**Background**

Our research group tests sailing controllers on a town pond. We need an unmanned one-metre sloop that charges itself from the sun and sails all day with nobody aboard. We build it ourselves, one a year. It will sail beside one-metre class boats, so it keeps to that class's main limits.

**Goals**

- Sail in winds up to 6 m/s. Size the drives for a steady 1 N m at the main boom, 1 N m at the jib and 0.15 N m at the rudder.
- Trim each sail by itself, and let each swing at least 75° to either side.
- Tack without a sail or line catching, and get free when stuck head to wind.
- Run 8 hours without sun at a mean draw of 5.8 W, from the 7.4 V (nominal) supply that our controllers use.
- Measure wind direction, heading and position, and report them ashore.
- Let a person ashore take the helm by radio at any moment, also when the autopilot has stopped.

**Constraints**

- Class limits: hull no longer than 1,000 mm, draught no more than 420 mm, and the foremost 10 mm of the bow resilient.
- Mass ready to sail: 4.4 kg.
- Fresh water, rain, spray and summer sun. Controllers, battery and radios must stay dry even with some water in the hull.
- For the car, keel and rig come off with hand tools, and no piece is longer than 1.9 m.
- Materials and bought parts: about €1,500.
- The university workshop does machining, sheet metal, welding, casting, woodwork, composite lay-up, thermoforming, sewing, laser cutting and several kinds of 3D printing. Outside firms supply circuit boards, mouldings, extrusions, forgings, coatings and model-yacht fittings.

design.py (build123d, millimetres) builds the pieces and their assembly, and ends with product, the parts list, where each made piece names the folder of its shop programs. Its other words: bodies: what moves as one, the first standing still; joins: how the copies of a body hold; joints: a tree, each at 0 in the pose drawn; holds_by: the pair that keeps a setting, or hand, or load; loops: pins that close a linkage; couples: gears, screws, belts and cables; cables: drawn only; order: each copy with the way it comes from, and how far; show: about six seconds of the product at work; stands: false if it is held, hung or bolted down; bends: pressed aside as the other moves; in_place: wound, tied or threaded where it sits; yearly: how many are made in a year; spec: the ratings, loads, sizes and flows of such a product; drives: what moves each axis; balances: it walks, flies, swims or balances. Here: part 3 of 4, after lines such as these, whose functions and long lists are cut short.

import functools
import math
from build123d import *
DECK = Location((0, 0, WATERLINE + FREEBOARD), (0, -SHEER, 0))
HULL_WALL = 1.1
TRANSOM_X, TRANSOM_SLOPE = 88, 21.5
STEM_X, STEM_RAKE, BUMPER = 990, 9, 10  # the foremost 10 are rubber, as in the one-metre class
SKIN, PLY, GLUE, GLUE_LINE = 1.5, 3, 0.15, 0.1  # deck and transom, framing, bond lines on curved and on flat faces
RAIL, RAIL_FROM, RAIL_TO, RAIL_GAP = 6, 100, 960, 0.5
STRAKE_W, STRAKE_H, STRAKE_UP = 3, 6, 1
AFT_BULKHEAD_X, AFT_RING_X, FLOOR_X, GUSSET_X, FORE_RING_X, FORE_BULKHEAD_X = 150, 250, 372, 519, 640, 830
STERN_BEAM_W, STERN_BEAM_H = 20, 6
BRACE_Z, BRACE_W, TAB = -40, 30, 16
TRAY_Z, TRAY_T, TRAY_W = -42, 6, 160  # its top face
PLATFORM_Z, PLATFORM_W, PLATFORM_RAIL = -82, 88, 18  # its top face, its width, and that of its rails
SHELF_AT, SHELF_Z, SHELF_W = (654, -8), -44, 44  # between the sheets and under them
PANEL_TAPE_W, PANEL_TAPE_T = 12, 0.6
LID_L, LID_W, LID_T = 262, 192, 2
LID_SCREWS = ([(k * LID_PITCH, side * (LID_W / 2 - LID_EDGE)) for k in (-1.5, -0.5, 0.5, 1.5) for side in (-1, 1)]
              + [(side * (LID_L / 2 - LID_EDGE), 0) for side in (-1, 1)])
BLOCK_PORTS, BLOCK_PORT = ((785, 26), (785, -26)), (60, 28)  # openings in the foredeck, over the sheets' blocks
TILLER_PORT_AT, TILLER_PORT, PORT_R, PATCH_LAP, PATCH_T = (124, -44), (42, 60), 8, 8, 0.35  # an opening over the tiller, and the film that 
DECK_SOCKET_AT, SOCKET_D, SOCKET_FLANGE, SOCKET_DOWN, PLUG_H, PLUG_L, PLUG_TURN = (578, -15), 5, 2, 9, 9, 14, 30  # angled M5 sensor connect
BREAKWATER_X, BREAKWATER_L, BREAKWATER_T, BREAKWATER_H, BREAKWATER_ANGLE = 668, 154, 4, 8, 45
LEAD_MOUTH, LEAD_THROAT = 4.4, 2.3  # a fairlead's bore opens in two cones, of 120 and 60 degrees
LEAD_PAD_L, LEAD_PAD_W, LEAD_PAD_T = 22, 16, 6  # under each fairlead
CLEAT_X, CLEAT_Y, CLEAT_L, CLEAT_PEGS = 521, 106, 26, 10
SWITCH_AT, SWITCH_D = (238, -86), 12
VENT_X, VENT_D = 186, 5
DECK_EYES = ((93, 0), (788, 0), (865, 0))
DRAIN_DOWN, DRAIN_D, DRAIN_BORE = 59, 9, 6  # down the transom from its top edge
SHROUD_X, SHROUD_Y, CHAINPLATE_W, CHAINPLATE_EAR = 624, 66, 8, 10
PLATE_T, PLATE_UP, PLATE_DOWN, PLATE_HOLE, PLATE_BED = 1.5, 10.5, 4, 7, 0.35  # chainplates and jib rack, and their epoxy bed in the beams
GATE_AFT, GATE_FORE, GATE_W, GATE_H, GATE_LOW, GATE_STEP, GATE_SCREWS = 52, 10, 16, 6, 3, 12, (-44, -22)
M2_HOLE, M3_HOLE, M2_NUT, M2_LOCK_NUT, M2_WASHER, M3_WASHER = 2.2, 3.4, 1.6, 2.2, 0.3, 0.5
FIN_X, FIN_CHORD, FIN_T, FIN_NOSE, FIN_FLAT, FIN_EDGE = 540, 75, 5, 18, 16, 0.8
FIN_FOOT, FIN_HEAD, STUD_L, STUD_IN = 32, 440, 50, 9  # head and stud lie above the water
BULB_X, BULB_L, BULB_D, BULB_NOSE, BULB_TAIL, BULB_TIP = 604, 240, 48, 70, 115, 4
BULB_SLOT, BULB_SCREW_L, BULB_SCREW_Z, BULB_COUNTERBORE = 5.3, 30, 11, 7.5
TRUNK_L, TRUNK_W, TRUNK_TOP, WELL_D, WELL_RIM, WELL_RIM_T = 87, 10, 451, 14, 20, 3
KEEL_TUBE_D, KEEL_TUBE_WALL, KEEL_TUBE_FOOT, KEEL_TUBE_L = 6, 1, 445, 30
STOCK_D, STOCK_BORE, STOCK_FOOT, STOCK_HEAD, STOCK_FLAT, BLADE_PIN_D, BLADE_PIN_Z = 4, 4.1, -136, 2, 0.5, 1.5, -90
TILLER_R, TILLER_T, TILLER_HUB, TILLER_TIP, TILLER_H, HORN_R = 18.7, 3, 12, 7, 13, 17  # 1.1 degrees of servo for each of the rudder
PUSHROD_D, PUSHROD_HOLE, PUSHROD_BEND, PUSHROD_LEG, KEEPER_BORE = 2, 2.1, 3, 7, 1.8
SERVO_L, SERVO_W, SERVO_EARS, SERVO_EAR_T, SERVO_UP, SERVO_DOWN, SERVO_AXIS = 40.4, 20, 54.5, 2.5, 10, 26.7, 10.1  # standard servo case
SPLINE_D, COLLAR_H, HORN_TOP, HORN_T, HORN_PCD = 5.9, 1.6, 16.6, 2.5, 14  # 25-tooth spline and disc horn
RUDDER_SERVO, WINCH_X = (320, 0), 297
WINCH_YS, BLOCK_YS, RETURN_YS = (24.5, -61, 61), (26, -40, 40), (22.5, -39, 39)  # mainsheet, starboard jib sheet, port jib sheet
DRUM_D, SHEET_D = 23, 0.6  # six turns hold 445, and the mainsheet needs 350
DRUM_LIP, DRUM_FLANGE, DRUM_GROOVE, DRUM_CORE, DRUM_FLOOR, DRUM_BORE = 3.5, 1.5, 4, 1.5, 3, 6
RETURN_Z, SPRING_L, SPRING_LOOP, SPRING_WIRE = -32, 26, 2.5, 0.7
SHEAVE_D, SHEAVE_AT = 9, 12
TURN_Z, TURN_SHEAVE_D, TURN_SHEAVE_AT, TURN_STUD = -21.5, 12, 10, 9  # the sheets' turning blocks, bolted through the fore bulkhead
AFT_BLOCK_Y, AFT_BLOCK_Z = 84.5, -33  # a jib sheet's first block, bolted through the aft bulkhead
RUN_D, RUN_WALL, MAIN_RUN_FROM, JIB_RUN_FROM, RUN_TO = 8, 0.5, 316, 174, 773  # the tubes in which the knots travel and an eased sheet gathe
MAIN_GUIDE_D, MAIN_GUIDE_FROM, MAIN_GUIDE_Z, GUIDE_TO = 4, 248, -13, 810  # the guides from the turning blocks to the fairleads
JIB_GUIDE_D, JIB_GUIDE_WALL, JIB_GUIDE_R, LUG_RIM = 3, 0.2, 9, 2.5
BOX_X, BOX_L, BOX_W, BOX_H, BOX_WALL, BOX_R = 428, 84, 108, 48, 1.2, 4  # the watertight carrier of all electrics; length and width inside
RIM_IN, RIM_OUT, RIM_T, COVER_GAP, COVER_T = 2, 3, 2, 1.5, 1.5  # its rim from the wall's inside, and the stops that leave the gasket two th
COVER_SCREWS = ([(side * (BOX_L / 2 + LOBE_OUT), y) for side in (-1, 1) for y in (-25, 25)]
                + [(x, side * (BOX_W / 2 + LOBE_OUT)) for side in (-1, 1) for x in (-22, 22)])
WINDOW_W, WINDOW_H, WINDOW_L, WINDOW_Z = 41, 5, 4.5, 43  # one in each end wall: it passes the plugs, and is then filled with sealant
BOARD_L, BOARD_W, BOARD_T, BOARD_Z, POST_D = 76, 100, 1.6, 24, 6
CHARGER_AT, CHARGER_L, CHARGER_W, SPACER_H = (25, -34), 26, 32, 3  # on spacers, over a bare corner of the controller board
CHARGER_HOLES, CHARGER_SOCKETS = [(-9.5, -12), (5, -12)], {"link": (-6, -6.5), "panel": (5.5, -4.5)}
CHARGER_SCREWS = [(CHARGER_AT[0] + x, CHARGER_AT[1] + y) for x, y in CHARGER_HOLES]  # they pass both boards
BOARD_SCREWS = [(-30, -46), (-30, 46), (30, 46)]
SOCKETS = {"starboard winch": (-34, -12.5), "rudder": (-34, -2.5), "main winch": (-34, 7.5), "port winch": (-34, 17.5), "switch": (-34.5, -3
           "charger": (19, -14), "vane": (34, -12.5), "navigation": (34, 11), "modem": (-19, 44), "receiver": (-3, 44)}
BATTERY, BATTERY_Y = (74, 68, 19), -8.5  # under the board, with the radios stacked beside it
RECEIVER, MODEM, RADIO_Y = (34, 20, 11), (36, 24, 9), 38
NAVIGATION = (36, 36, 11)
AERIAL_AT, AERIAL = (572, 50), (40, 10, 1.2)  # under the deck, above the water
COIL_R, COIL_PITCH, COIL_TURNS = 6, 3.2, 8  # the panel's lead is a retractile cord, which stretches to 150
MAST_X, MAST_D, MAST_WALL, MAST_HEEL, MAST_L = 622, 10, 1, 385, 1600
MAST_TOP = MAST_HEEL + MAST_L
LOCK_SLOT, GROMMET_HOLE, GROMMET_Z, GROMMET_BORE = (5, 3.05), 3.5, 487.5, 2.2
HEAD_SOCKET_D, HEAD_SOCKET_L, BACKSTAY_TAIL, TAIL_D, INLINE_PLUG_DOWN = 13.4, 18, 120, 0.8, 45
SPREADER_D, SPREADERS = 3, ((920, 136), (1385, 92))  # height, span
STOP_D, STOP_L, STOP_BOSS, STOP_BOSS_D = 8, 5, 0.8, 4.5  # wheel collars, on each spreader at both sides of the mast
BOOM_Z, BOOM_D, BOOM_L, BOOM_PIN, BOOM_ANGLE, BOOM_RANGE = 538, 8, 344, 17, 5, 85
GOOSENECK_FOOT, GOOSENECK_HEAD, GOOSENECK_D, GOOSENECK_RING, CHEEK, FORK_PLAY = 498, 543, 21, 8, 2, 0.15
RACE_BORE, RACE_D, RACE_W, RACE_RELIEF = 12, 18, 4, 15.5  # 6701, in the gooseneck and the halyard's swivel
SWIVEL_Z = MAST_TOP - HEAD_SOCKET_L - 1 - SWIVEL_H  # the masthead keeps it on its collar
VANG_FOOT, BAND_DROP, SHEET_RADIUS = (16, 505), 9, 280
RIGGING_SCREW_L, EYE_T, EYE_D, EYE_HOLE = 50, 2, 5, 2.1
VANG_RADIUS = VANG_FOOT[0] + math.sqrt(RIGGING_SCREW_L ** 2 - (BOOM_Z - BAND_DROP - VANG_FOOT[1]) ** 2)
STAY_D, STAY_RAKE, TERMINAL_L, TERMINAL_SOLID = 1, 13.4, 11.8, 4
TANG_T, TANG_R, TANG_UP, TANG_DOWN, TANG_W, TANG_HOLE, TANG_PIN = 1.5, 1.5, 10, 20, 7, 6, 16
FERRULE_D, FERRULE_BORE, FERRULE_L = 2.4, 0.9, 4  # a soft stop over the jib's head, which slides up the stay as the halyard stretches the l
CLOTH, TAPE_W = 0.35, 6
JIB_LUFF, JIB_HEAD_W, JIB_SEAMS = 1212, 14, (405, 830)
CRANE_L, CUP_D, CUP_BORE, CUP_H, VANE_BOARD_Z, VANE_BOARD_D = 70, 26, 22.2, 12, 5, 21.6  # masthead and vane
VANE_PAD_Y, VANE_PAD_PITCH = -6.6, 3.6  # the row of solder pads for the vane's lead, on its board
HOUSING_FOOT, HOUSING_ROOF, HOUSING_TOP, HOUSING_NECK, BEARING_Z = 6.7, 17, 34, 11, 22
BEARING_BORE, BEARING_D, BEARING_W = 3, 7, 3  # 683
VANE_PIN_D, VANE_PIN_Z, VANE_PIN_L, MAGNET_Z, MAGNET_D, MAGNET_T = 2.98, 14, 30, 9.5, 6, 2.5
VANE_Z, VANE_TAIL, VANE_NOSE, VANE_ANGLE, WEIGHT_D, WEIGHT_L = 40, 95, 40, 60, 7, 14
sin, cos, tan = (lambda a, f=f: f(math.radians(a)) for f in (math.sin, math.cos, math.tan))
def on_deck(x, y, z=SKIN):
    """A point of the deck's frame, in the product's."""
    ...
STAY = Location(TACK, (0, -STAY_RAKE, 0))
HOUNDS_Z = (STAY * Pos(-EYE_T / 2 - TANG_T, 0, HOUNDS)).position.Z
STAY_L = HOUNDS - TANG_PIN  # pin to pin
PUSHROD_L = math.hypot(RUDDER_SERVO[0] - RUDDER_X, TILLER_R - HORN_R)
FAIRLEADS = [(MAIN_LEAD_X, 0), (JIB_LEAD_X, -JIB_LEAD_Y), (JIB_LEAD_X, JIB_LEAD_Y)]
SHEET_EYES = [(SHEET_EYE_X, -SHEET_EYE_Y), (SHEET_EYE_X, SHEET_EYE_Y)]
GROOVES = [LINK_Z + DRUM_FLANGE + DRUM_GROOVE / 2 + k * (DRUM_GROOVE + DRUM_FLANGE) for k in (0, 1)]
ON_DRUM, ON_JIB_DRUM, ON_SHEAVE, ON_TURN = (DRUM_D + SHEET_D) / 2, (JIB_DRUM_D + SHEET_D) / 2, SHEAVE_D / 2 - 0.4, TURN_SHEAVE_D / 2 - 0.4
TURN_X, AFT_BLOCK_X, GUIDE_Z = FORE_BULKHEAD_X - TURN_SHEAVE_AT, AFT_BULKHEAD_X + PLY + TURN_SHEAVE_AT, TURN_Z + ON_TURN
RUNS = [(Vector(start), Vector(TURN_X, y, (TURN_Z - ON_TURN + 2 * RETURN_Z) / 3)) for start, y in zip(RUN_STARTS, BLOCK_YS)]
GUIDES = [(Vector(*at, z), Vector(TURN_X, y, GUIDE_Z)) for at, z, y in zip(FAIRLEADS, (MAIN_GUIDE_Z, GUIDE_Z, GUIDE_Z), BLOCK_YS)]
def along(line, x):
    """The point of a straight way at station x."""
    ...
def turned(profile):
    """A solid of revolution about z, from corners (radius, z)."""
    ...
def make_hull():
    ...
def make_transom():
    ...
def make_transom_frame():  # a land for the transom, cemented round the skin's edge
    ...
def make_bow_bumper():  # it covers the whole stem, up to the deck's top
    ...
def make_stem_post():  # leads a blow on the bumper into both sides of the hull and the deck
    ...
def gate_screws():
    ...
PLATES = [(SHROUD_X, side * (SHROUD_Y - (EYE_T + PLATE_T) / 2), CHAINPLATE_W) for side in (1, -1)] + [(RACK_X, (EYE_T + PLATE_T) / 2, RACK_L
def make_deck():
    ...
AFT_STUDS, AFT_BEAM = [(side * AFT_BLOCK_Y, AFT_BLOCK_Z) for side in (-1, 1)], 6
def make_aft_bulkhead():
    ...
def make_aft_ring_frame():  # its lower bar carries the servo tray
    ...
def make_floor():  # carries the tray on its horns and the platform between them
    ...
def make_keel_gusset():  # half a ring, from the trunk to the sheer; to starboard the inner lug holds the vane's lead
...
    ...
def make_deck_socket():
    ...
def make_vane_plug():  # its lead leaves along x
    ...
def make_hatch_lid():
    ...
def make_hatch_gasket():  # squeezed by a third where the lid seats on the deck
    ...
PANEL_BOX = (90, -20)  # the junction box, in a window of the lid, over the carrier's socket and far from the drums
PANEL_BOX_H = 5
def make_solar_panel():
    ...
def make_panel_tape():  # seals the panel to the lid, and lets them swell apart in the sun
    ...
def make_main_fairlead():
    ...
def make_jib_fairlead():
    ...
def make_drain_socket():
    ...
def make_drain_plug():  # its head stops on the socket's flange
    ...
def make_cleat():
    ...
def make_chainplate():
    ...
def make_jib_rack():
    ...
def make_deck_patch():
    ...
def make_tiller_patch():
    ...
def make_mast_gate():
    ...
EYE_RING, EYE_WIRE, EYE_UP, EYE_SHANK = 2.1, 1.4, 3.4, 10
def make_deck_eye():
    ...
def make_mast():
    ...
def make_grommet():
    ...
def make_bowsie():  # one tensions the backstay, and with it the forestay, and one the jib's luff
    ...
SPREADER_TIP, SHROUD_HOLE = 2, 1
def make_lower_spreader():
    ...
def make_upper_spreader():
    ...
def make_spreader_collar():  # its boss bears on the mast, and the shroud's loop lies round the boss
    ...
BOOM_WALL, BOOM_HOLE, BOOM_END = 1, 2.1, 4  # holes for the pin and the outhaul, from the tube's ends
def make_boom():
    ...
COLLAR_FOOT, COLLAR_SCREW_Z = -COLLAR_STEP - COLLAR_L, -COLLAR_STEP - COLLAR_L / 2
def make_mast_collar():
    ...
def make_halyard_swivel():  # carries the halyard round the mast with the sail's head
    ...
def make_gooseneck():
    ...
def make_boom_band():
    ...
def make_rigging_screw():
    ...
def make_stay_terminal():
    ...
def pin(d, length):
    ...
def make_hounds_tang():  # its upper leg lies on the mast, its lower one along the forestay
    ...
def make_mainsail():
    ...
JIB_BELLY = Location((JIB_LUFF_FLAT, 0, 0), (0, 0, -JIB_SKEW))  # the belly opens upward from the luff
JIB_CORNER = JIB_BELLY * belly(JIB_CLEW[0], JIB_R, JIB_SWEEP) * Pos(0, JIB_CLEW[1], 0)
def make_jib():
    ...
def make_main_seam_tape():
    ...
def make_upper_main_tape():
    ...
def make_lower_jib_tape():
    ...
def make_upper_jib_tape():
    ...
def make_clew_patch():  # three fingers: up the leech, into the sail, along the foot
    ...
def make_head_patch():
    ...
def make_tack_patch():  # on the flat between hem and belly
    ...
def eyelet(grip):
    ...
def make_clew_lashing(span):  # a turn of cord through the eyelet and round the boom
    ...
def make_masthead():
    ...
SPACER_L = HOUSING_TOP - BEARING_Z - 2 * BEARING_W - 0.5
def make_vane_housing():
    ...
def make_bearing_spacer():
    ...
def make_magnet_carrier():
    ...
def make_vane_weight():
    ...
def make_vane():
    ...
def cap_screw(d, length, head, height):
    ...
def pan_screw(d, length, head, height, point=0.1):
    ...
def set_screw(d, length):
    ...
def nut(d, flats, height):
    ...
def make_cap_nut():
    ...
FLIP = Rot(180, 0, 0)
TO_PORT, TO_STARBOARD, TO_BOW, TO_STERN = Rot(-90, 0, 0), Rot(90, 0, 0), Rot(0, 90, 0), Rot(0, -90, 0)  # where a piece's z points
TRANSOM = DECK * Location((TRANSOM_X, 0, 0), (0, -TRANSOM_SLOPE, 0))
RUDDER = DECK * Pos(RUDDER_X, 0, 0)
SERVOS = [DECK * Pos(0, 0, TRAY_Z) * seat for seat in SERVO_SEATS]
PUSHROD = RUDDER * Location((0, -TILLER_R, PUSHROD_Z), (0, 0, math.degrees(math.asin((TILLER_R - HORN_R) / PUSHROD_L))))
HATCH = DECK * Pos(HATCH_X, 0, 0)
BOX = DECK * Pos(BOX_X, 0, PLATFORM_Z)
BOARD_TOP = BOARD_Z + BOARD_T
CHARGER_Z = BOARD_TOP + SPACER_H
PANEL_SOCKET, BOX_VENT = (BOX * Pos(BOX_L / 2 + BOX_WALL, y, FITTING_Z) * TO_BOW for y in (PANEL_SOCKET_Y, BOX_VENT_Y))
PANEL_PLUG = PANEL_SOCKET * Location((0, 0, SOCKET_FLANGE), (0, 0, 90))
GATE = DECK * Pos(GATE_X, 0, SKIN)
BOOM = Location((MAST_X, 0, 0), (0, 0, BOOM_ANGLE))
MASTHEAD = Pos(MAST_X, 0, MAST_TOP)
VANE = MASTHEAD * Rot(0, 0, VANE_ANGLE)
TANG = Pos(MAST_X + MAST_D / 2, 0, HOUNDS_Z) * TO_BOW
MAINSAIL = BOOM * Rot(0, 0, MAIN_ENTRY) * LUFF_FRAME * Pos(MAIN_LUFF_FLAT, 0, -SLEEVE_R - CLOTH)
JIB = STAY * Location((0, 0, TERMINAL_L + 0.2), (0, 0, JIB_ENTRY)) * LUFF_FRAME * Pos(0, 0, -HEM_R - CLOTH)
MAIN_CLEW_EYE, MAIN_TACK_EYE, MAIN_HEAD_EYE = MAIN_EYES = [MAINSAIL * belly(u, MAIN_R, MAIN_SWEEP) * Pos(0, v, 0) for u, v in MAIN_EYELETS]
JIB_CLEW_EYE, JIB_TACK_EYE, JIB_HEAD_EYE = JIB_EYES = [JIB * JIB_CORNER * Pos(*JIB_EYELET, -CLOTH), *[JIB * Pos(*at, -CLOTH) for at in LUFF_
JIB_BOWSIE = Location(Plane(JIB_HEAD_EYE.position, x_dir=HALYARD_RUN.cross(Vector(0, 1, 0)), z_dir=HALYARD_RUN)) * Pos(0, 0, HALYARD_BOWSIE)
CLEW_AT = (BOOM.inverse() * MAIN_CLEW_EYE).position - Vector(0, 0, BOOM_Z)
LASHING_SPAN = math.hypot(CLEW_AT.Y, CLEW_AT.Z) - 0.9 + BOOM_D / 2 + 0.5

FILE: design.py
LASHING = BOOM * Location((CLEW_AT.X, 0, BOOM_Z), (-math.degrees(math.atan2(CLEW_AT.Y, CLEW_AT.Z)), 0, 0)) * Pos(0, 0, (LASHING_SPAN - BOOM_D) / 2 - 0.5)
PLATE_PLACES = [DECK * Pos(x, y + PLATE_T / 2, 0) * TO_STARBOARD for x, y, length in PLATES]
LID_NUTS = [HATCH * Location((x, y, -PLY), (180, 0, 0 if y else 90)) for x, y in LID_SCREWS]
DECK_SOCKET, GROMMET = DECK * Pos(*DECK_SOCKET_AT, SKIN), Pos(MAST_X - MAST_D / 2, 0, GROMMET_Z) * TO_STERN
VANE_PLUG = DECK_SOCKET * Location((0, 0, SOCKET_FLANGE), (0, 0, PLUG_TURN))
COLLARS = [Pos(MAST_X, 0, GOOSENECK_FOOT), Pos(MAST_X, 0, GOOSENECK_HEAD) * FLIP, Pos(MAST_X, 0, SWIVEL_Z)]
SWIVEL = COLLARS[2] * Rot(0, 0, math.degrees(math.atan2(MAIN_HEAD_EYE.position.Y, MAIN_HEAD_EYE.position.X - MAST_X)))
SPREADER_COLLARS = [Pos(MAST_X, 0, z) * side * Pos(0, 0, MAST_D / 2) for z, span in SPREADERS for side in (TO_PORT, TO_STARBOARD)]
BACKSTAY = (on_deck(*DECK_EYES[0], SKIN + EYE_UP + 1), Vector(MAST_X + 3 - CRANE_L, 0, MAST_TOP + 2))
BOWSIE = Location(Plane(BACKSTAY[0], x_dir=(0, 1, 0), z_dir=BACKSTAY[1] - BACKSTAY[0])) * Pos(0, 0, BACKSTAY_TAIL / 2)
SHROUD_PINS = [on_deck(SHROUD_X, side * SHROUD_Y, SKIN + PLATE_HOLE) for side in (1, -1)]
VANG = BOOM * Location((-VANG_FOOT[0], 0, VANG_FOOT[1]), (0, -math.degrees(math.asin((VANG_RADIUS - VANG_FOOT[0]) / RIGGING_SCREW_L)), 0))
FORK_PINS = [BOOM * Pos(-r, 0, z) for r, z in (VANG_FOOT, (VANG_RADIUS, BOOM_Z - BAND_DROP), (SHEET_RADIUS, BOOM_Z - BAND_DROP))]
# A rigging pin's frame has the eye's middle at its origin, and the screw's head toward +z.
RIGGING_PINS = [Pos(SHROUD_PINS[0]) * TO_PORT, Pos(SHROUD_PINS[1]) * TO_STARBOARD, STAY * TO_STARBOARD, STAY * Pos(0, 0, STAY_L) * TO_BOW]
SPRING_X = FORE_BULKHEAD_X - EYE_UP - EYE_RING + (EYE_WIRE + SPRING_WIRE) / 2 - SPRING_LOOP  # middle of the forward loop
RETURN_X = SPRING_X - SPRING_L - SPRING_LOOP - 0.43
FLAT = Rot(0, 0, 90)  # a block whose sheave lies level
BLOCKS = [FORK_PINS[2] * Rot(0, 25, 0), *[DECK * Pos(RETURN_X, y, z) * TO_BOW * FLAT for y, z in BULKHEAD_EYES]]
TURNING_BLOCKS = [*[DECK * Pos(FORE_BULKHEAD_X, y, z) * TO_STERN for y, z in BULKHEAD_STUDS], *[DECK * Pos(AFT_BULKHEAD_X + PLY, y, z) * TO_BOW * FLAT for y, z in AFT_STUDS]]
DECK_NUTS = [*[DECK * Pos(*at, -PLY) * FLIP for at in gate_screws()], *[DECK * Pos(*at, z) * FLIP for at, z in zip(DECK_EYES, (-STERN_BEAM_H, 0, -PLY))],
             *[DECK * Pos(FORE_BULKHEAD_X + PLY, y, z) * TO_BOW for y, z in BULKHEAD_EYES], *[DECK * Pos(*at, -PLY) * FLIP for at in SHEET_EYES]]

MAIN_RUN, MAIN_GUIDE, *JIB_RUNS = (DECK * Location(Plane(along(line, x), z_dir=line[1] - line[0]))
                                   for line, x in ((RUNS[0], MAIN_RUN_FROM), (GUIDES[0], MAIN_GUIDE_FROM), (RUNS[1], JIB_RUN_FROM), (RUNS[2], JIB_RUN_FROM)))
JIB_GUIDES = [DECK * Location(Plane(start, x_dir=end - start, z_dir=(0, 0, 1))) for start, end in GUIDES[1:]]


def station(x):
    return DECK * Pos(x, 0, 0) * Location(Plane.YZ)


if __name__ == "__main__":
    gusset, strut, rail, strake, breakwater = make_keel_gusset(), make_mast_strut(), make_sheer_rail(), make_rubbing_strake(), make_breakwater()
    servo_case, winch_output, keeper, nut_pad = make_servo_case(), make_winch_output(), make_keeper(), make_nut_pad()
    shell, sheave, deck_eye, rigging_screw, terminal = make_block_shell(), block_sheave(SHEAVE_D), make_deck_eye(), make_rigging_screw(), make_stay_terminal()
    jib_lead, cleat, chainplate, collar, band = make_jib_fairlead(), make_cleat(), make_chainplate(), make_mast_collar(), make_boom_band()
    clew_patch, head_patch, cap_nut, deck_patch, lead_pad = make_clew_patch(), make_head_patch(), make_cap_nut(), make_deck_patch(), make_fairlead_pad()
    jib_drum, spring, turning_shell, turning_sheave = make_jib_drum(), make_line_spring(), make_turning_block_shell(), block_sheave(TURN_SHEAVE_D)
    spreader_collar, m3x3, m3_lock_nut = make_spreader_collar(), set_screw(3, 3), nut(3, 5.5, 4)
    m2x6, m2x10, m2x16 = (cap_screw(2, length, 3.8, 2) for length in (6, 10, 16))
    m3x6, m3x10 = (pan_screw(3, length, 5.6, 2.4) for length in (6, 10))
    tapping_22, tapping_29 = pan_screw(2.2, 6.5, 4.2, 1.8, 0.8), pan_screw(2.9, 9.5, 5.5, 2.4, 0.8)
    charger_screw, board_spacer = pan_screw(2.2, 13, 4.2, 1.8, 0.8), tube(5, 1.3, SPACER_H)
    jib_tube, jib_guide, tack_patch, bowsie = make_jib_sheet_tube(), make_jib_sheet_guide(), make_tack_patch(), make_bowsie()
    vent, vent_nut, socket, socket_nut, plug = make_vent(), nut(VENT_D, 8, 2.7), make_deck_socket(), nut(SOCKET_D, 7, 2), make_vane_plug()
    m2_nut, lock_nut, washer, m2_washer = nut(2, 4, M2_NUT), nut(2, 4, M2_LOCK_NUT), tube(7, 1.9, M3_WASHER), tube(5, 1.4, M2_WASHER)
    boom_fork, eye_fork = (width / 2 + FORK_PLAY + CHEEK for width in (BOOM_D, EYE_T))
    outer_ring, inner_ring = tube(BEARING_D, 1.3, BEARING_W), tube(BEARING_BORE + 1.3, 0.65, BEARING_W)
    outer_race, inner_race = tube(RACE_D, 1.9, RACE_W), tube(14, 1, RACE_W)
    bearings = [MASTHEAD * Pos(0, 0, z) for z in (BEARING_Z, BEARING_Z + BEARING_W + SPACER_L)]
    keel_nut_z = KEEL_TUBE_FOOT + KEEL_TUBE_L
    assembly = Compound(children=[
        DECK * make_hull(),  # Hull-1
        TRANSOM * make_transom(),  # Transom-1
        TRANSOM * make_transom_frame(),  # Transom frame-1
        DECK * Location((STEM_X, 0, 0), (0, STEM_RAKE, 0)) * Location(Plane.YZ) * make_bow_bumper(),  # Bow bumper-1
        DECK * Location((STEM_X - HULL_WALL - GLUE_LINE, 0, 0), (0, STEM_RAKE, 0)) * make_stem_post(),  # Stem post-1
        DECK * make_deck(),  # Deck-1
        station(AFT_BULKHEAD_X) * make_aft_bulkhead(),  # Aft bulkhead-1
        station(AFT_RING_X) * make_aft_ring_frame(),  # Aft ring frame-1
        station(FLOOR_X) * make_floor(),  # Floor-1
        station(GUSSET_X) * gusset,  # Keel gusset-1
        station(GUSSET_X + PLY) * Rot(0, 180, 0) * gusset,  # Keel gusset-2
        station(FORE_RING_X) * make_fore_ring_frame(),  # Fore ring frame-1
        station(FORE_BULKHEAD_X) * make_fore_bulkhead(),  # Fore bulkhead-1
        *[DECK * Pos(0, y, 0) * TO_STARBOARD * strut for y in (TRUNK_W / 2 + PLY, -TRUNK_W / 2)],  # Mast strut
        DECK * Pos(0, 0, -PLY) * make_mast_beam(),  # Mast beam-1
        DECK * Pos(0, 0, -PLY) * make_king_plank(),  # King plank-1
        DECK * Pos(TRANSOM_X, 0, 0) * make_stern_beam(),  # Stern beam-1
        *[DECK * Location((0, 0, -RAIL / 2), (turn, 0, 0)) * rail for turn in (0, 180)],  # Sheer rail
        *[DECK * Location((0, 0, STRAKE_UP - STRAKE_H / 2), (turn, 0, 0)) * strake for turn in (0, 180)],  # Rubbing strake
        *[DECK * Location((BREAKWATER_X, 0, SKIN + BREAKWATER_H / 2), (turn, 0, 180 + BREAKWATER_ANGLE)) * breakwater for turn in (180, 0)],  # Breakwater
        RUDDER * Pos(0, 0, BRACE_Z) * make_rudder_brace(),  # Rudder brace-1
        DECK * Pos(0, 0, TRAY_Z - TRAY_T) * make_servo_tray(),  # Servo tray-1
        DECK * Pos(0, 0, PLATFORM_Z - PLY) * make_platform(),  # Platform-1
        DECK * Pos(*SHELF_AT, SHELF_Z - PLY) * make_navigation_shelf(),  # Navigation shelf-1

        Location() * make_trunk(),  # Trunk-1
        Pos(FIN_X, 0, KEEL_TUBE_FOOT) * make_keel_tube(),  # Keel tube-1
        Pos(FIN_X, 0, FIN_FOOT) * make_fin(),  # Fin-1
        Pos(BULB_X, 0, BULB_D / 2) * make_bulb(),  # Bulb-1
        Pos(FIN_X, 0, BULB_SCREW_Z) * FLIP * cap_screw(3, BULB_SCREW_L, 5.5, 3),  # Bulb screw-1
        Pos(FIN_X, 0, BULB_SCREW_Z) * washer,  # Bulb washer-1
        Pos(FIN_X, 0, FIN_HEAD - STUD_IN + STUD_L) * turned([(0, -STUD_L), (1.5, -STUD_L), (1.5, 0), (0, 0)]),  # Keel stud-1
        Pos(FIN_X, 0, keel_nut_z) * washer,  # Washer-1
        Pos(FIN_X, 0, keel_nut_z + M3_WASHER) * m3_lock_nut,  # Keel nut-1

        DECK * make_rudder_foot(),  # Rudder foot-1
        RUDDER * make_rudder_tube(),  # Rudder tube-1
        RUDDER * Pos(0, 0, SKIN) * make_rudder_cap(),  # Rudder cap-1
        RUDDER * make_rudder_stock(),  # Rudder stock-1
        RUDDER * make_rudder_blade(),  # Rudder blade-1
        RUDDER * Pos(0, 4, BLADE_PIN_Z) * TO_STARBOARD * pin(BLADE_PIN_D, 8),  # Blade pin-1
        RUDDER * Pos(0, 0, TILLER_Z) * make_tiller(),  # Tiller-1
        RUDDER * Pos(0, STOCK_FLAT - STOCK_D / 2 - 6, TILLER_SCREW_Z) * TO_STARBOARD * set_screw(3, 6),  # Set screw-1
        PUSHROD * make_pushrod(),  # Pushrod-1
        *[PUSHROD * Pos(x, 0, 0) * way_up * Pos(0, 0, PUSHROD_BEND + t + 0.3) * keeper for x, way_up, t in ((0, Rot(), TILLER_T), (PUSHROD_L, FLIP, HORN_T))],  # Keeper
        SERVOS[0] * servo_case,  # Rudder servo case-1
        SERVOS[0] * make_rudder_servo_output(),  # Rudder servo output-1
        *[at * servo_case for at in SERVOS[1:]],  # Winch case
        *[at * winch_output for at in SERVOS[1:]],  # Winch output
        *[DECK * Pos(x, y, TRAY_Z + SERVO_EAR_T) * tapping_29 for x, y in servo_screws()],  # Servo screw
        SERVOS[1] * Pos(0, 0, HORN_TOP) * make_drum(),  # Drum-1
        *[at * Pos(0, 0, HORN_TOP) * jib_drum for at in SERVOS[2:]],  # Jib drum
        *[at * Pos(x, y, HORN_TOP + DRUM_FLOOR) * m3x6 for at in SERVOS[1:] for x, y in DRUM_SCREWS],  # Drum screw
        *[at * shell for at in BLOCKS],  # Block shell
        *[at * Pos(0, 0, -SHEAVE_AT) * TO_PORT * sheave for at in BLOCKS],  # Block sheave
        *[DECK * Pos(SPRING_X, y, z) * TO_STERN * FLAT * spring for y, z in BULKHEAD_EYES],  # Line spring
        *[at * turning_shell for at in TURNING_BLOCKS],  # Turning block shell
        *[at * Pos(0, 0, TURN_SHEAVE_AT) * TO_PORT * turning_sheave for at in TURNING_BLOCKS],  # Turning block sheave
        *[at * FLIP * Pos(0, 0, PLY) * washer for at in TURNING_BLOCKS],  # Block washer
        *[at * FLIP * Pos(0, 0, PLY + M3_WASHER) * m3_lock_nut for at in TURNING_BLOCKS],  # Block nut
        MAIN_RUN * make_mainsheet_tube(),  # Mainsheet tube-1
        MAIN_GUIDE * make_mainsheet_guide(),  # Mainsheet guide-1
        *[at * jib_tube for at in JIB_RUNS],  # Jib sheet tube
        *[at * jib_guide for at in JIB_GUIDES],  # Jib sheet guide

        BOX * make_board_carrier(),  # Board carrier-1
        BOX * Pos(0, 0, BOARD_Z) * make_controller_board(),  # Controller board-1
        BOX * Pos(0, 0, BOX_H) * make_carrier_gasket(),  # Carrier gasket-1
        BOX * Pos(0, 0, BOX_H + COVER_GAP) * make_carrier_cover(),  # Carrier cover-1
        BOX * Pos(*CHARGER_AT, CHARGER_Z) * make_charger_board(),  # Charger board-1
        *[BOX * Pos(x, y, BOARD_TOP) * board_spacer for x, y in CHARGER_SCREWS],  # Board spacer
        *[BOX * Pos(x, y, CHARGER_Z + BOARD_T) * charger_screw for x, y in CHARGER_SCREWS],  # Charger screw
        *[BOX * Pos(x, y, BOARD_TOP) * tapping_22 for x, y in BOARD_SCREWS],  # Tapping screw
        *[BOX * Pos(x, y, BOX_H + COVER_GAP + COVER_T) * tapping_22 for x, y in COVER_SCREWS],  # Tapping screw
        BOX * Pos(-BOX_L / 2 - WINDOW_L, 0, WINDOW_Z) * Location(Plane.YZ) * lead_seal(AFT_LEADS),  # Aft lead seal-1
        BOX * Pos(BOX_L / 2, 0, WINDOW_Z) * Location(Plane.YZ) * lead_seal(FORE_LEADS),  # Fore lead seal-1
        PANEL_SOCKET * socket,  # Panel socket-1
        PANEL_PLUG * plug,  # Panel plug-1
        BOX * Pos(0, BATTERY_Y, BOX_WALL) * make_battery(),  # Battery-1
        BOX * Pos(0, RADIO_Y, BOX_WALL) * module(MODEM),  # Telemetry modem-1
        BOX * Pos(0, RADIO_Y, BOX_WALL + MODEM[2]) * module(RECEIVER),  # Radio receiver-1
        DECK * Pos(*AERIAL_AT, -AERIAL[2]) * module(AERIAL, 1),  # Aerial-1
        DECK * Pos(*SHELF_AT, SHELF_Z) * module(NAVIGATION, 6),  # Navigation module-1
        DECK * Pos(*SWITCH_AT, SKIN) * make_switch_body(),  # Main switch body-1
        DECK * Pos(*SWITCH_AT, SKIN) * make_switch_button(),  # Main switch button-1
        DECK * Pos(*SWITCH_AT, 0) * FLIP * nut(SWITCH_D, 14, 2),  # Switch nut-1
        *[at * vent for at in (DECK * Pos(VENT_X, 0, SKIN), BOX_VENT)],  # Vent
        *[at * FLIP * vent_nut for at in (DECK * Pos(VENT_X, 0, 0), BOX_VENT * Pos(0, 0, -BOX_WALL))],  # Vent nut
        DECK_SOCKET * socket,  # Deck socket-1
        *[at * Pos(0, 0, -wall) * FLIP * socket_nut for at, wall in ((DECK_SOCKET, SKIN + PLY), (PANEL_SOCKET, BOX_WALL))],  # Socket nut
        VANE_PLUG * plug,  # Vane plug-1
        MASTHEAD * Pos(0, 0, -INLINE_PLUG_DOWN) * module((3.6, 4.6, 12), 0.4),  # Masthead plug-1

        HATCH * Pos(0, 0, -PLY) * make_hatch_frame(),  # Hatch frame-1
        HATCH * make_hatch_gasket(),  # Hatch gasket-1
        HATCH * Pos(0, 0, SKIN) * make_hatch_lid(),  # Hatch lid-1
        HATCH * Pos(0, 0, SKIN + LID_T) * make_panel_tape(),  # Panel tape-1
        HATCH * Pos(0, 0, SKIN + LID_T + PANEL_TAPE_T) * make_solar_panel(),  # Solar panel-1
        *[at * nut_pad for at in LID_NUTS],  # Nut pad
        *[at * cap_nut for at in LID_NUTS],  # Cap nut
        *[HATCH * Pos(x, y, SKIN + LID_T) * washer for x, y in LID_SCREWS],  # Washer
        *[HATCH * Pos(x, y, SKIN + LID_T + M3_WASHER) * m3x10 for x, y in LID_SCREWS],  # Lid screw
        DECK * Pos(*FAIRLEADS[0], SKIN) * make_main_fairlead(),  # Main fairlead-1
        *[DECK * Pos(*at, SKIN) * jib_lead for at in FAIRLEADS[1:]],  # Jib fairlead
        *[DECK * Pos(*at, -LEAD_PAD_T) * lead_pad for at in FAIRLEADS],  # Fairlead pad
        *[DECK * Pos(CLEAT_X, y, SKIN) * cleat for y in (CLEAT_Y, -CLEAT_Y)],  # Cleat
        TRANSOM * Pos(-DRAIN_DOWN, 0, SKIN) * make_drain_socket(),  # Drain socket-1
        TRANSOM * Pos(-DRAIN_DOWN, 0, SKIN) * make_drain_plug(),  # Drain plug-1
        GATE * make_mast_gate(),  # Mast gate-1
        GATE * Pos(GATE_FORE, 0, GATE_H / 2) * TO_BOW * cap_screw(3, 8, 5.5, 3),  # Mast screw-1
        *[at * chainplate for at in PLATE_PLACES[:2]],  # Chainplate
        PLATE_PLACES[2] * make_jib_rack(),  # Jib rack-1
        *[DECK * Pos(*at, SKIN) * deck_patch for at in BLOCK_PORTS],  # Deck patch
        DECK * Pos(*TILLER_PORT_AT, SKIN) * make_tiller_patch(),  # Tiller patch-1
        *[DECK * Pos(x, y, SKIN + GATE_LOW) * m2x10 for x, y in gate_screws()],  # Gate screw
        *[DECK * Pos(*at, SKIN) * deck_eye for at in DECK_EYES],  # Deck eye
        *[DECK * Pos(FORE_BULKHEAD_X, y, z) * TO_STERN * deck_eye for y, z in BULKHEAD_EYES],  # Deck eye
        *[DECK * Location((*at, SKIN), (0, 0, 90)) * deck_eye for at in SHEET_EYES],  # Deck eye
        *[at * m2_washer for at in DECK_NUTS],  # Deck washer
        *[at * Pos(0, 0, M2_WASHER) * m2_nut for at in DECK_NUTS],  # Deck nut

        Pos(MAST_X, 0, MAST_HEEL) * make_mast(),  # Mast-1
        Pos(MAST_X, 0, SPREADERS[0][0]) * TO_PORT * make_lower_spreader(),  # Lower spreader-1
        Pos(MAST_X, 0, SPREADERS[1][0]) * TO_PORT * make_upper_spreader(),  # Upper spreader-1
        *[at * spreader_collar for at in SPREADER_COLLARS],  # Spreader collar
        *[at * collar for at in COLLARS],  # Mast collar
        *[at * Pos(MAST_D / 2 + 3, 0, COLLAR_SCREW_Z) * TO_BOW * m3x3 for at in COLLARS],  # Collar screw
        *[at * Pos(SPREADER_D / 2 + 3, 0, STOP_BOSS + STOP_L / 2) * TO_BOW * m3x3 for at in SPREADER_COLLARS],  # Collar screw
        *[at * outer_race for at in COLLARS],  # Mast bearing outer ring
        *[at * inner_race for at in COLLARS],  # Mast bearing inner ring
        SWIVEL * make_halyard_swivel(),  # Halyard swivel-1
        BOOM * make_gooseneck(),  # Gooseneck-1
        BOOM * Pos(BOOM_END - BOOM_PIN, 0, BOOM_Z) * TO_STERN * make_boom(),  # Boom-1
        *[BOOM * Pos(-r, 0, BOOM_Z) * band for r in (VANG_RADIUS, SHEET_RADIUS)],  # Boom band
        BOOM * Pos(-BOOM_PIN, -boom_fork, BOOM_Z) * TO_STARBOARD * m2x16,  # Boom pin-1
        BOOM * Pos(-BOOM_PIN, boom_fork, BOOM_Z) * TO_PORT * lock_nut,  # Pin nut-1
        *[at * TO_STARBOARD * Pos(0, 0, eye_fork) * m2x10 for at in FORK_PINS],  # Fork pin
        *[at * TO_PORT * Pos(0, 0, eye_fork) * lock_nut for at in FORK_PINS],  # Pin nut
        VANG * rigging_screw,  # Rigging screw-1
        *[Pos(at) * rigging_screw for at in SHROUD_PINS],  # Rigging screw
        *[at * Pos(0, 0, EYE_T / 2) * m2x6 for at in RIGGING_PINS],  # Rigging pin
        *[at * FLIP * Pos(0, 0, EYE_T / 2 + PLATE_T) * lock_nut for at in RIGGING_PINS],  # Pin nut
        TANG * make_hounds_tang(),  # Hounds tang-1
        TANG * Pos(-TANG_HOLE, 0, TANG_T) * m2x16,  # Mast bolt-1
        TANG * Pos(-TANG_HOLE, 0, -MAST_D) * FLIP * lock_nut,  # Pin nut-9
        MASTHEAD * Pos(0, -HEAD_SOCKET_D / 2, -HEAD_SOCKET_L / 2) * TO_STARBOARD * m2x16,  # Mast bolt-2
        MASTHEAD * Pos(0, HEAD_SOCKET_D / 2, -HEAD_SOCKET_L / 2) * TO_PORT * lock_nut,  # Pin nut-10
        GROMMET * make_grommet(),  # Grommet-1
        *[at * bowsie for at in (BOWSIE, JIB_BOWSIE)],  # Bowsie
        STAY * Pos(0, 0, TERMINAL_SOLID) * pin(STAY_D, STAY_L - 2 * TERMINAL_SOLID),  # Forestay-1
        STAY * terminal,  # Stay terminal-1
        STAY * Pos(0, 0, STAY_L) * FLIP * Rot(0, 0, 90) * terminal,  # Stay terminal-2
        STAY * Pos(0, 0, TERMINAL_L + JIB_LUFF + 0.5) * tube(FERRULE_D, (FERRULE_D - FERRULE_BORE) / 2, FERRULE_L),  # Luff ferrule-1

        MAINSAIL * make_mainsail(),  # Mainsail-1
        MAINSAIL * Pos(0, 0, -CLOTH) * make_main_seam_tape(),  # Main seam tape-1
        MAINSAIL * Pos(0, 0, -CLOTH) * make_upper_main_tape(),  # Upper main tape-1
        *[at * eyelet(CLOTH) for at in MAIN_EYES],  # Main eyelet
        LASHING * make_clew_lashing(LASHING_SPAN),  # Clew lashing-1
        JIB * make_jib(),  # Jib-1
        JIB * JIB_BELLY * Pos(0, 0, -CLOTH) * make_lower_jib_tape(),  # Lower jib tape-1
        JIB * JIB_BELLY * Pos(0, 0, CLOTH) * make_upper_jib_tape(),  # Upper jib tape-1
        *[JIB * JIB_CORNER * Pos(0, 0, z) * clew_patch for z in (-CLOTH, CLOTH)],  # Clew patch
        *[JIB * Pos(0, JIB_LUFF, z) * head_patch for z in (-CLOTH, CLOTH)],  # Head patch
        *[JIB * Pos(0, 0, z) * tack_patch for z in (-CLOTH, CLOTH)],  # Tack patch
        *[at * eyelet(3 * CLOTH) for at in JIB_EYES],  # Jib eyelet

        MASTHEAD * make_masthead(),  # Masthead-1
        MASTHEAD * Pos(0, 0, VANE_BOARD_Z) * make_vane_board(),  # Vane board-1
        MASTHEAD * make_vane_housing(),  # Vane housing-1
        *[at * outer_ring for at in bearings],  # Bearing outer ring
        *[at * inner_ring for at in bearings],  # Bearing inner ring
        MASTHEAD * Pos(0, 0, BEARING_Z + BEARING_W) * make_bearing_spacer(),  # Bearing spacer-1
        VANE * Pos(0, 0, VANE_PIN_Z) * pin(VANE_PIN_D, VANE_PIN_L),  # Vane pin-1
        VANE * make_magnet_carrier(),  # Magnet carrier-1
        VANE * Pos(0, 0, MAGNET_Z) * pin(MAGNET_D, MAGNET_T),  # Vane magnet-1
        VANE * make_vane(),  # Vane-1
        VANE * Pos(VANE_NOSE + WEIGHT_L - 6, 0, VANE_Z) * TO_STERN * make_vane_weight(),  # Vane weight-1
    ])

# ================================================================ the product
def deck_way(x, y, z):
    return on_deck(x, y, z) - on_deck(0, 0, 0)


def way(place, x=0, y=0, z=1):
    """One of a place's own directions, in the product's frame."""
    return (place * Pos(x, y, z)).position - place.position


def spot(place, x=0, y=0, z=0):
    return (place * Pos(x, y, z)).position


def some(name, *numbers):
    return [f"{name}-{n}" for n in numbers]


def put(copies, side, travel):
    return {"put": copies if isinstance(copies, list) else [copies], "from": side, "travel": travel}


def lead(d, finish, corners, bend=None):
    """A wire or line in the hull: straight runs between corners of the deck's frame, joined by bends of one size, or of one for each corner."""
    points, through = [p if isinstance(p, Vector) else on_deck(*p) for p in corners], []
    bends = bend if isinstance(bend, list) else [bend or 4 * d] * len(points)
    for k, (a, b) in enumerate(zip(points, points[1:])):
        run, first, last = (b - a).normalized(), k == 0, k == len(points) - 2
        room = (b - a).length / max(2 - first - last, 1) - 0.3
        through += [["hull", a + run * min(bends[k], room) * (not first), run], ["hull", b - run * min(bends[k + 1], room) * (not last), run]]
    return {"d": d, "finish": finish, "through": through}


def side_by_side(d, colours, middle, across):
    """A flat lead: its cores lie side by side as in their plug, and twist no more than the bends ask."""
    sides = []
    for (*_, before), (*_, run) in zip(middle[:1] + middle, middle):
        across = across - (before + run) * (across.dot(run) / (1 + before.dot(run)))
        sides.append(across * d)
    return [{"d": d, "finish": f"{colour} plastic", "through": [[body, at + side * (k - (len(colours) - 1) / 2), run] for (body, at, run), side in zip(middle, sides)]}
            for k, colour in enumerate(colours)]


def cores(d, colours, corners, bend=None, across=None):
    return side_by_side(d, colours, lead(d, None, corners, bend or 5 * d)["through"], across or PORT)


def panel_lead(d):
    """From its plug on the carrier, up in a coil, to the panel's junction box."""
    start = (DECK.inverse() * PANEL_PLUG * Pos(PLUG_L, 0, PLUG_H)).position
    x, y, rise = start.X + COIL_R, PANEL_BOX[1] - COIL_R, COIL_PITCH / 360
    coil = [["hull", on_deck(x - COIL_R * cos(a), y + COIL_R * sin(a), start.Z + rise * a), deck_way(sin(a), cos(a), COIL_PITCH / (2 * math.pi * COIL_R)).normalized()]
            for a in range(0, 360 * COIL_TURNS + 1, 90)]
    ends = [["hull", on_deck(start.X, PANEL_BOX[1], z), UP] for z in (start.Z + COIL_TURNS * COIL_PITCH + COIL_R, SKIN + LID_T + PANEL_TAPE_T - PANEL_BOX_H)]
    return side_by_side(d, ("black", "red"), [["hull", on_deck(*start), PORT], *coil, *ends], UP)


def taut(d, finish, start, end):
    """A straight span of rigging between (body, point) and (body, point)."""
    run = (end[1] - start[1]).normalized()
    return {"d": d, "finish": finish, "through": [[*start, run], [*end, run]]}


def sheet(body, corners, bend, *spans):
    """A cord from a body, round corners of the hull, then in straight spans to points (body, point) of the rig."""
    line = lead(SHEET_D, CORD, corners, bend)
    line["through"][0][0] = body
    for body, point in spans:
        last_body, last = line["through"][-1][:2]
        run = (point - last).normalized()
        line["through"] += [[last_body, last + run * 2, run], [body, point, run]]
    return line


def in_box(*corners):
    return [(BOX_X + x, y, PLATFORM_Z + z) for x, y, z in corners]


def from_socket(name, to):
    """Up from a socket of the controller board, and out through the window at its end of the carrier, as far as station to."""
    x, y = SOCKETS[name]
    return in_box((x, y, BOARD_TOP), (x, y, WINDOW_Z), (to - BOX_X, y, WINDOW_Z))


def into_charger(name):
    """Down into a socket of the charger board."""
    x, y = (a + b for a, b in zip(CHARGER_AT, CHARGER_SOCKETS[name]))
    return in_box((x, y, WINDOW_Z + 1), (x, y, CHARGER_Z + BOARD_T))


def over_edge(name, high):
    """Up between the board's edge and the carrier's side, and down into a socket."""
    x, y = SOCKETS[name]
    return in_box((x, math.copysign(EDGE_GAP, y), high), (x, y, high), (x, y, BOARD_TOP))


def aerial_lead(x, y, z, lane, window_y):
    """From a radio's forward end, up beside the board, over it, and out through the forward window."""
    return in_box((x, y, z), (lane, y, z), (lane, EDGE_GAP, z), (lane, EDGE_GAP, WINDOW_Z), (lane, window_y, WINDOW_Z))


def winch_lines(k, drum_body, *spans):
    """A sheet: from its drum to the knot in its tube, round the turning block, and back through its guide; a jib sheet first goes aft round a block.
    And the return line that keeps it taut on its drum: from the knot, round a sprung block, to the drum's other groove."""
    y, side = WINCH_YS[k], math.copysign(1, WINCH_YS[k])
    run, turn_x, back_x = (RUNS[k][0], Vector(TURN_X, BLOCK_YS[k], TURN_Z - ON_TURN)), TURN_X + ON_TURN, RETURN_X - SHEAVE_AT + ON_SHEAVE
    if k == 0:
        haul, tail = [tuple(run[0])], (WINCH_X, y - ON_DRUM, GROOVES[0])
    else:
        slant = math.degrees(math.atan2(AFT_BLOCK_Y - ON_TURN - abs(y) + ON_JIB_DRUM, WINCH_X - AFT_BLOCK_X))
        haul = [(WINCH_X - ON_JIB_DRUM * sin(slant), y - side * ON_JIB_DRUM * cos(slant), GROOVES[0]),
                *[(AFT_BLOCK_X - ON_TURN, side * (AFT_BLOCK_Y + out * ON_TURN), AFT_BLOCK_Z) for out in (-0.8, 1.1)]]
        tail = (WINCH_X, y - side * ON_JIB_DRUM, GROOVES[1])
    knot = tuple(along(run, KNOTS[k]))
    corners = [*haul, knot, tuple(along(run, turn_x)), tuple(along(GUIDES[k], turn_x)), tuple(GUIDES[k][0]), (*FAIRLEADS[k], SKIN + (5 if k else 8))]
    bends = [ON_TURN] * (len(corners) - 2) + [JIB_GUIDE_R if k else LEAD_MOUTH / 2] * 2
    back = [(back_x, RETURN_YS[k] + side * out * ON_SHEAVE, RETURN_Z) for out in (1, -1)]
    return [sheet(drum_body, corners, bends, *spans), lead(SHEET_D, CORD, [knot, *back, tail], ON_SHEAVE)]


def winch_lead(name, y, lane):
    """From the board, down through the tray, aft between the servos' cases, and round into a winch's after end."""
    return cores(1.2, SERVO_CORES, from_socket(name, DROP_X) + [(DROP_X, SOCKETS[name][1], LEAD_Z), (DROP_X - 18, lane, LEAD_Z), (WINCH_X - 24, lane, LEAD_Z),
                                                                (WINCH_X - 24, y, LEAD_Z), (WINCH_X - SERVO_AXIS, y, LEAD_Z)])


def masthead_core(d, colour, k):
    """A core of the vane's lead, k places from the middle one: from the plug in the mast, aft of the masthead's bolt, to its own pad under the vane's board."""
    corners = [(x, y + k * d, z) for x, y, z in (*IN_MASTHEAD, (-2 * k * d, -2, 2.5))] + [(-k * VANE_PAD_PITCH, VANE_PAD_Y, VANE_BOARD_Z)]
    return lead(d, f"{colour} plastic", [MASTHEAD.position + corner for corner in corners], 5 * d)


def made(folder, material, finish, **more):
    return {"folder": folder, "material": material, "finish": finish, **more}


def bought(name, material, finish, grams, **more):
    return {"bought": name, "material": material, "finish": finish, "grams": grams, **more}


def stainless(name):
    return {"bought": name, "material": "stainless steel 316"}


def thread(male, d, pitch, start, end):
    return {"male": male, "d": d, "pitch": pitch, "from": start, "to": end}


UP, AHEAD, PORT, PLUMB = deck_way(0, 0, 1), deck_way(1, 0, 0), Vector(0, 1, 0), Vector(0, 0, 1)
NAVY, WHITE, WIRE, CORD = "#1c2440 paint", "white paint", "stainless steel", "dark grey plastic"
ALLOY = "aluminium 6061-T6"
RUDDER_SERVO_NAME = "hobby servo standard 45 g, metal gears, potentiometer, 6 V, 0.5 N m"
WINCH_NAME = "sail winch servo standard 55 g, metal gears, potentiometer, 6 turns, stall cut-out, 6 V, 1.1 N m"
SWITCH_NAME = "sealed latching push switch 12 mm, IP67, 5 A"
BEARING_NAME = "ball bearing S683-2RZ, 3 x 7 x 3, stainless, non-contact seals, light oil"
RACE_NAME = "ball bearing S6701-2RZ, 12 x 18 x 4, stainless, non-contact seals, light oil"
BLOCK_NAME = "model yacht block, 9 mm sheave"
TURNING_BLOCK_NAME = "model yacht stud block, 12 mm ball-bearing sheave, stainless strap with M3 stud, working load 400 N"
ROUND_LID = range(1, len(LID_SCREWS) + 1)
DRUMS = ["Drum-1", *some("Jib drum", 1, 2)]
JIB_PATCHES = [f"{corner} patch-{k}" for corner in ("Clew", "Head", "Tack") for k in (1, 2)]
SERVO_CORES = ("black", "red", "white")
VANE_CORES = ("red", "black", "white")  # +5 V, ground and signal: pins 1, 2 and 3 on both boards
LEAD_Z = TRAY_Z - SERVO_DOWN + 4  # where a servo's lead leaves its case
EDGE_GAP, LEAD_TOP = (BOARD_W + BOX_W) / 4, PLATFORM_Z + WINDOW_Z
VANE_CLIP = along(GUIDES[0], GUSSET_X + PLY / 2)
KNOTS = (320, 290, 350)  # x of each return line's knot: six turns carry the main's from 320 to 765, and a jib sheet's from 177 to 770; their blocks begin at 776
IN_SHEET_EYES = [on_deck(*at, SKIN + EYE_UP) for at in SHEET_EYES]
# The vane's lead passes aft of the spreaders, beside the tang's bolt, through its plug, and aft of the masthead's bolt.
IN_MAST = [Vector(MAST_X + x, y, z) for x, y, z in ((2, 0, GROMMET_Z), (2, 0, 585), (-2.75, 0, 785), (-2.75, 0, 1485), (0, 2.6, 1685), (0, 2.6, HOUNDS_Z + 20),
                                                    (0, 0, MAST_TOP - INLINE_PLUG_DOWN - 20), (0, 0, MAST_TOP - INLINE_PLUG_DOWN))]
IN_MASTHEAD = [(0, 0, 12 - INLINE_PLUG_DOWN), (0, 0, -27), (-2.6, 0, -15), (-2.6, 0, -6)]
SPREADER_TIPS = [[Vector(MAST_X, side * (span / 2 - SPREADER_TIP), z) for z, span in SPREADERS] for side in (1, -1)]

product = {
    "name": "Autonomous solar sailboat",
    "yearly": 1,
    "pieces": {
        "Hull": made("hull", "ASA", NAVY, inside="light grey plastic"),
        "Transom": made("transom", "ASA", "#34446c paint"),
        "Transom frame": made("transom_frame", "ASA", "light grey plastic"),
        "Bow bumper": made("bow_bumper", "rubber EPDM", "#1c2440 rubber"),
        "Deck": made("deck", "plywood", WHITE),
        **{name: made(name.lower().replace(" ", "_"), "plywood", "plywood") for name in (
            "Aft bulkhead", "Aft ring frame", "Floor", "Keel gusset", "Fore ring frame", "Fore bulkhead", "Mast strut", "Mast beam", "King plank",
            "Rudder brace", "Servo tray", "Platform", "Navigation shelf", "Hatch frame", "Nut pad", "Fairlead pad")},
        "Stern beam": made("stern_beam", "pine", "pine"),
        "Stem post": made("stem_post", "pine", "pine"),
        "Sheer rail": made("sheer_rail", "ash", "ash"),
        "Rubbing strake": made("rubbing_strake", "ash", NAVY),
        "Breakwater": made("breakwater", "mahogany", "mahogany"),
        "Trunk": made("trunk", "PA12", NAVY),
        "Grommet": bought("rubber grommet for a 3.5 mm hole", "rubber EPDM", "black rubber", 0.05),
        "Keel tube": made("keel_tube", "brass C260", "brass"),
        "Fin": made("fin", ALLOY, "black paint", threads=[thread(False, 3, 0.5, [0, 0, z], [0, 0, z + way_in * (STUD_IN + 2)]) for z, way_in in ((0, 1), (FIN_HEAD - FIN_FOOT, -1))]),
        "Bulb": made("bulb", "brass C360", "#e8481c paint"),
        "Bulb screw": stainless("ISO4762 M3x30"),
        "Bulb washer": {"bought": "NYLON M3"},
        "Keel stud": stainless("ROD M3x50"),
        "Keel nut": stainless("ISO10511 M3"),
        "Washer": stainless("ISO7089 M3"),
        "Rudder foot": made("rudder_foot", "PA12", "light grey plastic"),
        "Rudder tube": made("rudder_tube", "brass C360", "brass"),
        "Rudder cap": made("rudder_cap", "ASA", "light grey plastic"),
        "Rudder stock": made("rudder_stock", "stainless steel 316", "stainless steel"),
        "Rudder blade": made("rudder_blade", "PA12", NAVY),
        "Blade pin": stainless("ISO2338 1.5x8"),
        "Tiller": made("tiller", ALLOY, "aluminium"),
        "Set screw": stainless("ISO4026 M3x6"),
        "Pushrod": made("pushrod", "stainless steel 316", "stainless steel"),
        "Keeper": bought("silicone pushrod keeper for 2 mm wire", "silicone", "white rubber", 0.05),
        "Rudder servo case": bought(RUDDER_SERVO_NAME, "PA6-GF30", "black plastic", 42),
        "Rudder servo output": bought(RUDDER_SERVO_NAME, "aluminium", "aluminium", 3),
        "Winch case": bought(WINCH_NAME, "PA6-GF30", "black plastic", 51),
        "Winch output": bought(WINCH_NAME, "aluminium", "aluminium", 4, threads=[thread(False, 3, 0.5, [x, y, HORN_TOP], [x, y, HORN_TOP - HORN_T]) for x, y in DRUM_SCREWS]),
        "Servo screw": stainless("TAPPING 2.9x9.5"),
        "Drum": made("drum", "acetal (POM)", "black plastic"),
        "Jib drum": made("jib_drum", "acetal (POM)", "black plastic"),
        "Drum screw": stainless("ISO7045 M3x6"),
        "Block shell": bought(BLOCK_NAME, "PA6", "black plastic", 0.6),
        "Block sheave": bought(BLOCK_NAME, "acetal (POM)", "black plastic", 0.2),
        "Line spring": bought("stainless extension spring 0.7 x 5.7 with crossed loops, free length 25, fitted 31", "stainless spring steel 301", "stainless steel", 1.1),
        "Turning block shell": bought(TURNING_BLOCK_NAME, "stainless steel 316", "stainless steel", 2.6, threads=[thread(True, 3, 0.5, [0, 0, -TURN_STUD], [0, 0, 0])]),
        "Turning block sheave": bought(TURNING_BLOCK_NAME, "acetal (POM)", "black plastic", 0.6),
        "Block washer": stainless("ISO7089 M3"),
        "Block nut": stainless("ISO10511 M3"),
        **{name: made(name.lower().replace(" ", "_"), "PC", "clear") for name in ("Mainsheet tube", "Mainsheet guide", "Jib sheet tube")},
        "Jib sheet guide": made("jib_sheet_guide", "stainless steel 316", "stainless steel"),
        "Board carrier": made("board_carrier", "PA12", "grey paint"),
        "Carrier gasket": made("carrier_gasket", "foam", "black foam"),
        "Carrier cover": made("carrier_cover", "PET", "clear"),
        **{f"{end} lead seal": bought("polyurethane marine sealant", "polyurethane rubber", "white rubber", 0.9) for end in ("Aft", "Fore")},
        "Controller board": made("controller_board", "FR4", "green"),
        "Charger board": made("charger_board", "FR4", "green"),
        "Board spacer": bought("nylon spacer 5 x 2.4 x 3", "PA6", "white plastic", 0.05),
        "Charger screw": stainless("TAPPING 2.2x13"),
        "Tapping screw": stainless("TAPPING 2.2x6.5"),
        "Battery": bought("lithium-ion battery pack 7.4 V 7 Ah, four 18650 cells, with protection and thermistor", "cells in shrink sleeve", "blue plastic", 196),
        "Radio receiver": bought("radio control receiver 2.4 GHz, 6 channels, 5 V 0.2 W", "ABS", "black plastic", 7),
        "Aerial": bought("self-adhesive 2.4 GHz antenna 40 x 10, with its coaxial lead", "FR4", "black plastic", 1.2),
        "Telemetry modem": bought("telemetry radio modem 433 MHz, 5 V 0.3 W", "ABS", "dark grey plastic", 10),
        "Navigation module": bought("GNSS receiver with compass and inertial sensor, 5 V 0.25 W", "ABS", "black plastic", 18),
        "Main switch body": bought(SWITCH_NAME, "PA6", "black plastic", 3, threads=[thread(True, SWITCH_D, 0.75, [0, 0, -10], [0, 0, 0])]),
        "Main switch button": bought(SWITCH_NAME, "PA6", "dark grey plastic", 0.4),
        "Switch nut": bought("panel nut M12 x 0.75", "PA6", "black plastic", 0.2, threads=[thread(False, SWITCH_D, 0.75, [0, 0, 0], [0, 0, 2])]),
        "Vent": bought("breather vent M5 with membrane, IP67", "PA6", "light grey plastic", 0.3, threads=[thread(True, VENT_D, 0.8, [0, 0, -6], [0, 0, 0])]),
        "Vent nut": stainless("ISO4035 M5"),
        **{name: bought("M5 sensor socket for panels, 3 poles, with its seal, IP67", "brass", "nickel plated", 2,
                        threads=[thread(True, SOCKET_D, 0.5, [0, 0, a], [0, 0, b]) for a, b in ((-SOCKET_DOWN, 0), (SOCKET_FLANGE, SOCKET_FLANGE + 5))]) for name in ("Deck socket", "Panel socket")},
        "Socket nut": bought("panel nut M5 x 0.5", "brass", "nickel plated", 0.4, threads=[thread(False, SOCKET_D, 0.5, [0, 0, 0], [0, 0, 2])]),
        **{name: bought("angled M5 sensor plug with coupling nut, 3 poles, IP67", "TPU", "black plastic", 2, threads=[thread(False, SOCKET_D, 0.5, [0, 0, 0], [0, 0, 5.5])])
           for name in ("Vane plug", "Panel plug")},
        "Masthead plug": bought("wire-to-wire connector, 1.25 mm pitch, 3 poles, mated pair, filled with contact grease", "PA6", "white plastic", 0.2),
        "Deck patch": made("deck_patch", "PET", "white plastic"),
        "Tiller patch": made("tiller_patch", "PET", "white plastic"),
        "Hatch gasket": made("hatch_gasket", "foam", "black foam"),
        "Hatch lid": made("hatch_lid", "ASA", "white plastic"),
        "Panel tape": bought("double-sided acrylic foam tape 12 x 0.6", "foam", "grey foam", 4),
        "Solar panel": bought("laminated solar panel 18 V 6 W, 240 x 170 x 2", "fibreglass and ETFE", "#4a5578 plastic", 103),
        "Cap nut": stainless("DIN1587 M3"),
        "Lid screw": stainless("ISO7045 M3x10"),
        "Main fairlead": made("main_fairlead", ALLOY, "dark grey paint"),
        "Jib fairlead": made("jib_fairlead", ALLOY, "dark grey paint"),
        "Cleat": made("cleat", "PA12", "grey plastic"),
        "Drain socket": made("drain_socket", "ASA", "white plastic"),
        "Drain plug": bought("flanged rubber drain bung 6 mm with pull tab", "rubber EPDM", "dark grey rubber", 0.6),
        "Mast gate": made("mast_gate", ALLOY, "aluminium"),
        "Chainplate": made("chainplate", "stainless steel 316", "stainless steel"),
        "Jib rack": made("jib_rack", "stainless steel 316", "stainless steel"),
        "Gate screw": stainless("ISO4762 M2x10"),
        "Mast screw": stainless("ISO4762 M3x8"),
        "Deck washer": stainless("ISO7089 M2"),
        "Deck eye": bought("model yacht eye bolt M2 x 10, stainless", "stainless steel 316", "stainless steel", 0.4, threads=[thread(True, 2, 0.4, [0, 0, -EYE_SHANK], [0, 0, 0])]),
        "Deck nut": stainless("ISO4032 M2"),
        "Mast": made("mast", ALLOY, "aluminium"),
        "Lower spreader": made("lower_spreader", ALLOY, "dark grey paint"),
        "Upper spreader": made("upper_spreader", ALLOY, "dark grey paint"),
        "Spreader collar": bought("wheel collar 3 mm with boss, 8 x 5, tapped M3, aluminium", "aluminium", "black paint", 0.6,
                                  threads=[thread(False, 3, 0.5, *[[r, 0, STOP_BOSS + STOP_L / 2] for r in (STOP_D / 2, SPREADER_D / 2)])]),
        "Mast collar": made("mast_collar", ALLOY, "aluminium"),
        "Collar screw": stainless("ISO4026 M3x3"),
        "Mast bearing outer ring": bought(RACE_NAME, "stainless steel 420", "stainless steel", 1.9),
        "Mast bearing inner ring": bought(RACE_NAME, "stainless steel 420", "stainless steel", 1.2),
        "Halyard swivel": made("halyard_swivel", "PA12", "black plastic"),
        "Gooseneck": made("gooseneck", "PA12", "light grey plastic"),
        "Boom": made("boom", ALLOY, "aluminium"),
        "Boom band": made("boom_band", "PA12", "light grey plastic"),
        "Boom pin": stainless("ISO4762 M2x16"),
        "Mast bolt": stainless("ISO4762 M2x16"),
        "Fork pin": stainless("ISO4762 M2x10"),
        "Rigging pin": stainless("ISO4762 M2x6"),
        "Pin nut": stainless("ISO10511 M2"),
        "Bowsie": bought("model yacht bowsie, three holes", "PA6", "white plastic", 0.1),
        "Rigging screw": bought("model yacht rigging screw M2, eye and eye, stainless", "stainless steel 316", "blackened steel", 3),
        "Hounds tang": made("hounds_tang", "stainless steel 316", "stainless steel"),
        "Forestay": bought("stainless rigging wire 1 mm, cut to length", "stainless steel 316", "stainless steel", 7),
        "Stay terminal": bought("crimp eye terminal for 1 mm wire, stainless", "stainless steel 316", "stainless steel", 0.4),
        "Luff ferrule": bought("silicone ferrule for 1 mm wire", "silicone", "white rubber", 0.02),
        "Mainsail": made("mainsail", "fabric", "#17151a fabric"),
        "Main seam tape": made("main_seam_tape", "fabric", "#17151a fabric"),
        "Upper main tape": made("upper_main_tape", "fabric", "#17151a fabric"),
        "Jib": made("jib", "fabric", "white fabric"),
        "Lower jib tape": made("lower_jib_tape", "fabric", "white fabric"),
        "Upper jib tape": made("upper_jib_tape", "fabric", "white fabric"),
        "Clew patch": made("clew_patch", "fabric", "black fabric"),
        "Head patch": made("head_patch", "fabric", "black fabric"),
        "Tack patch": made("tack_patch", "fabric", "black fabric"),
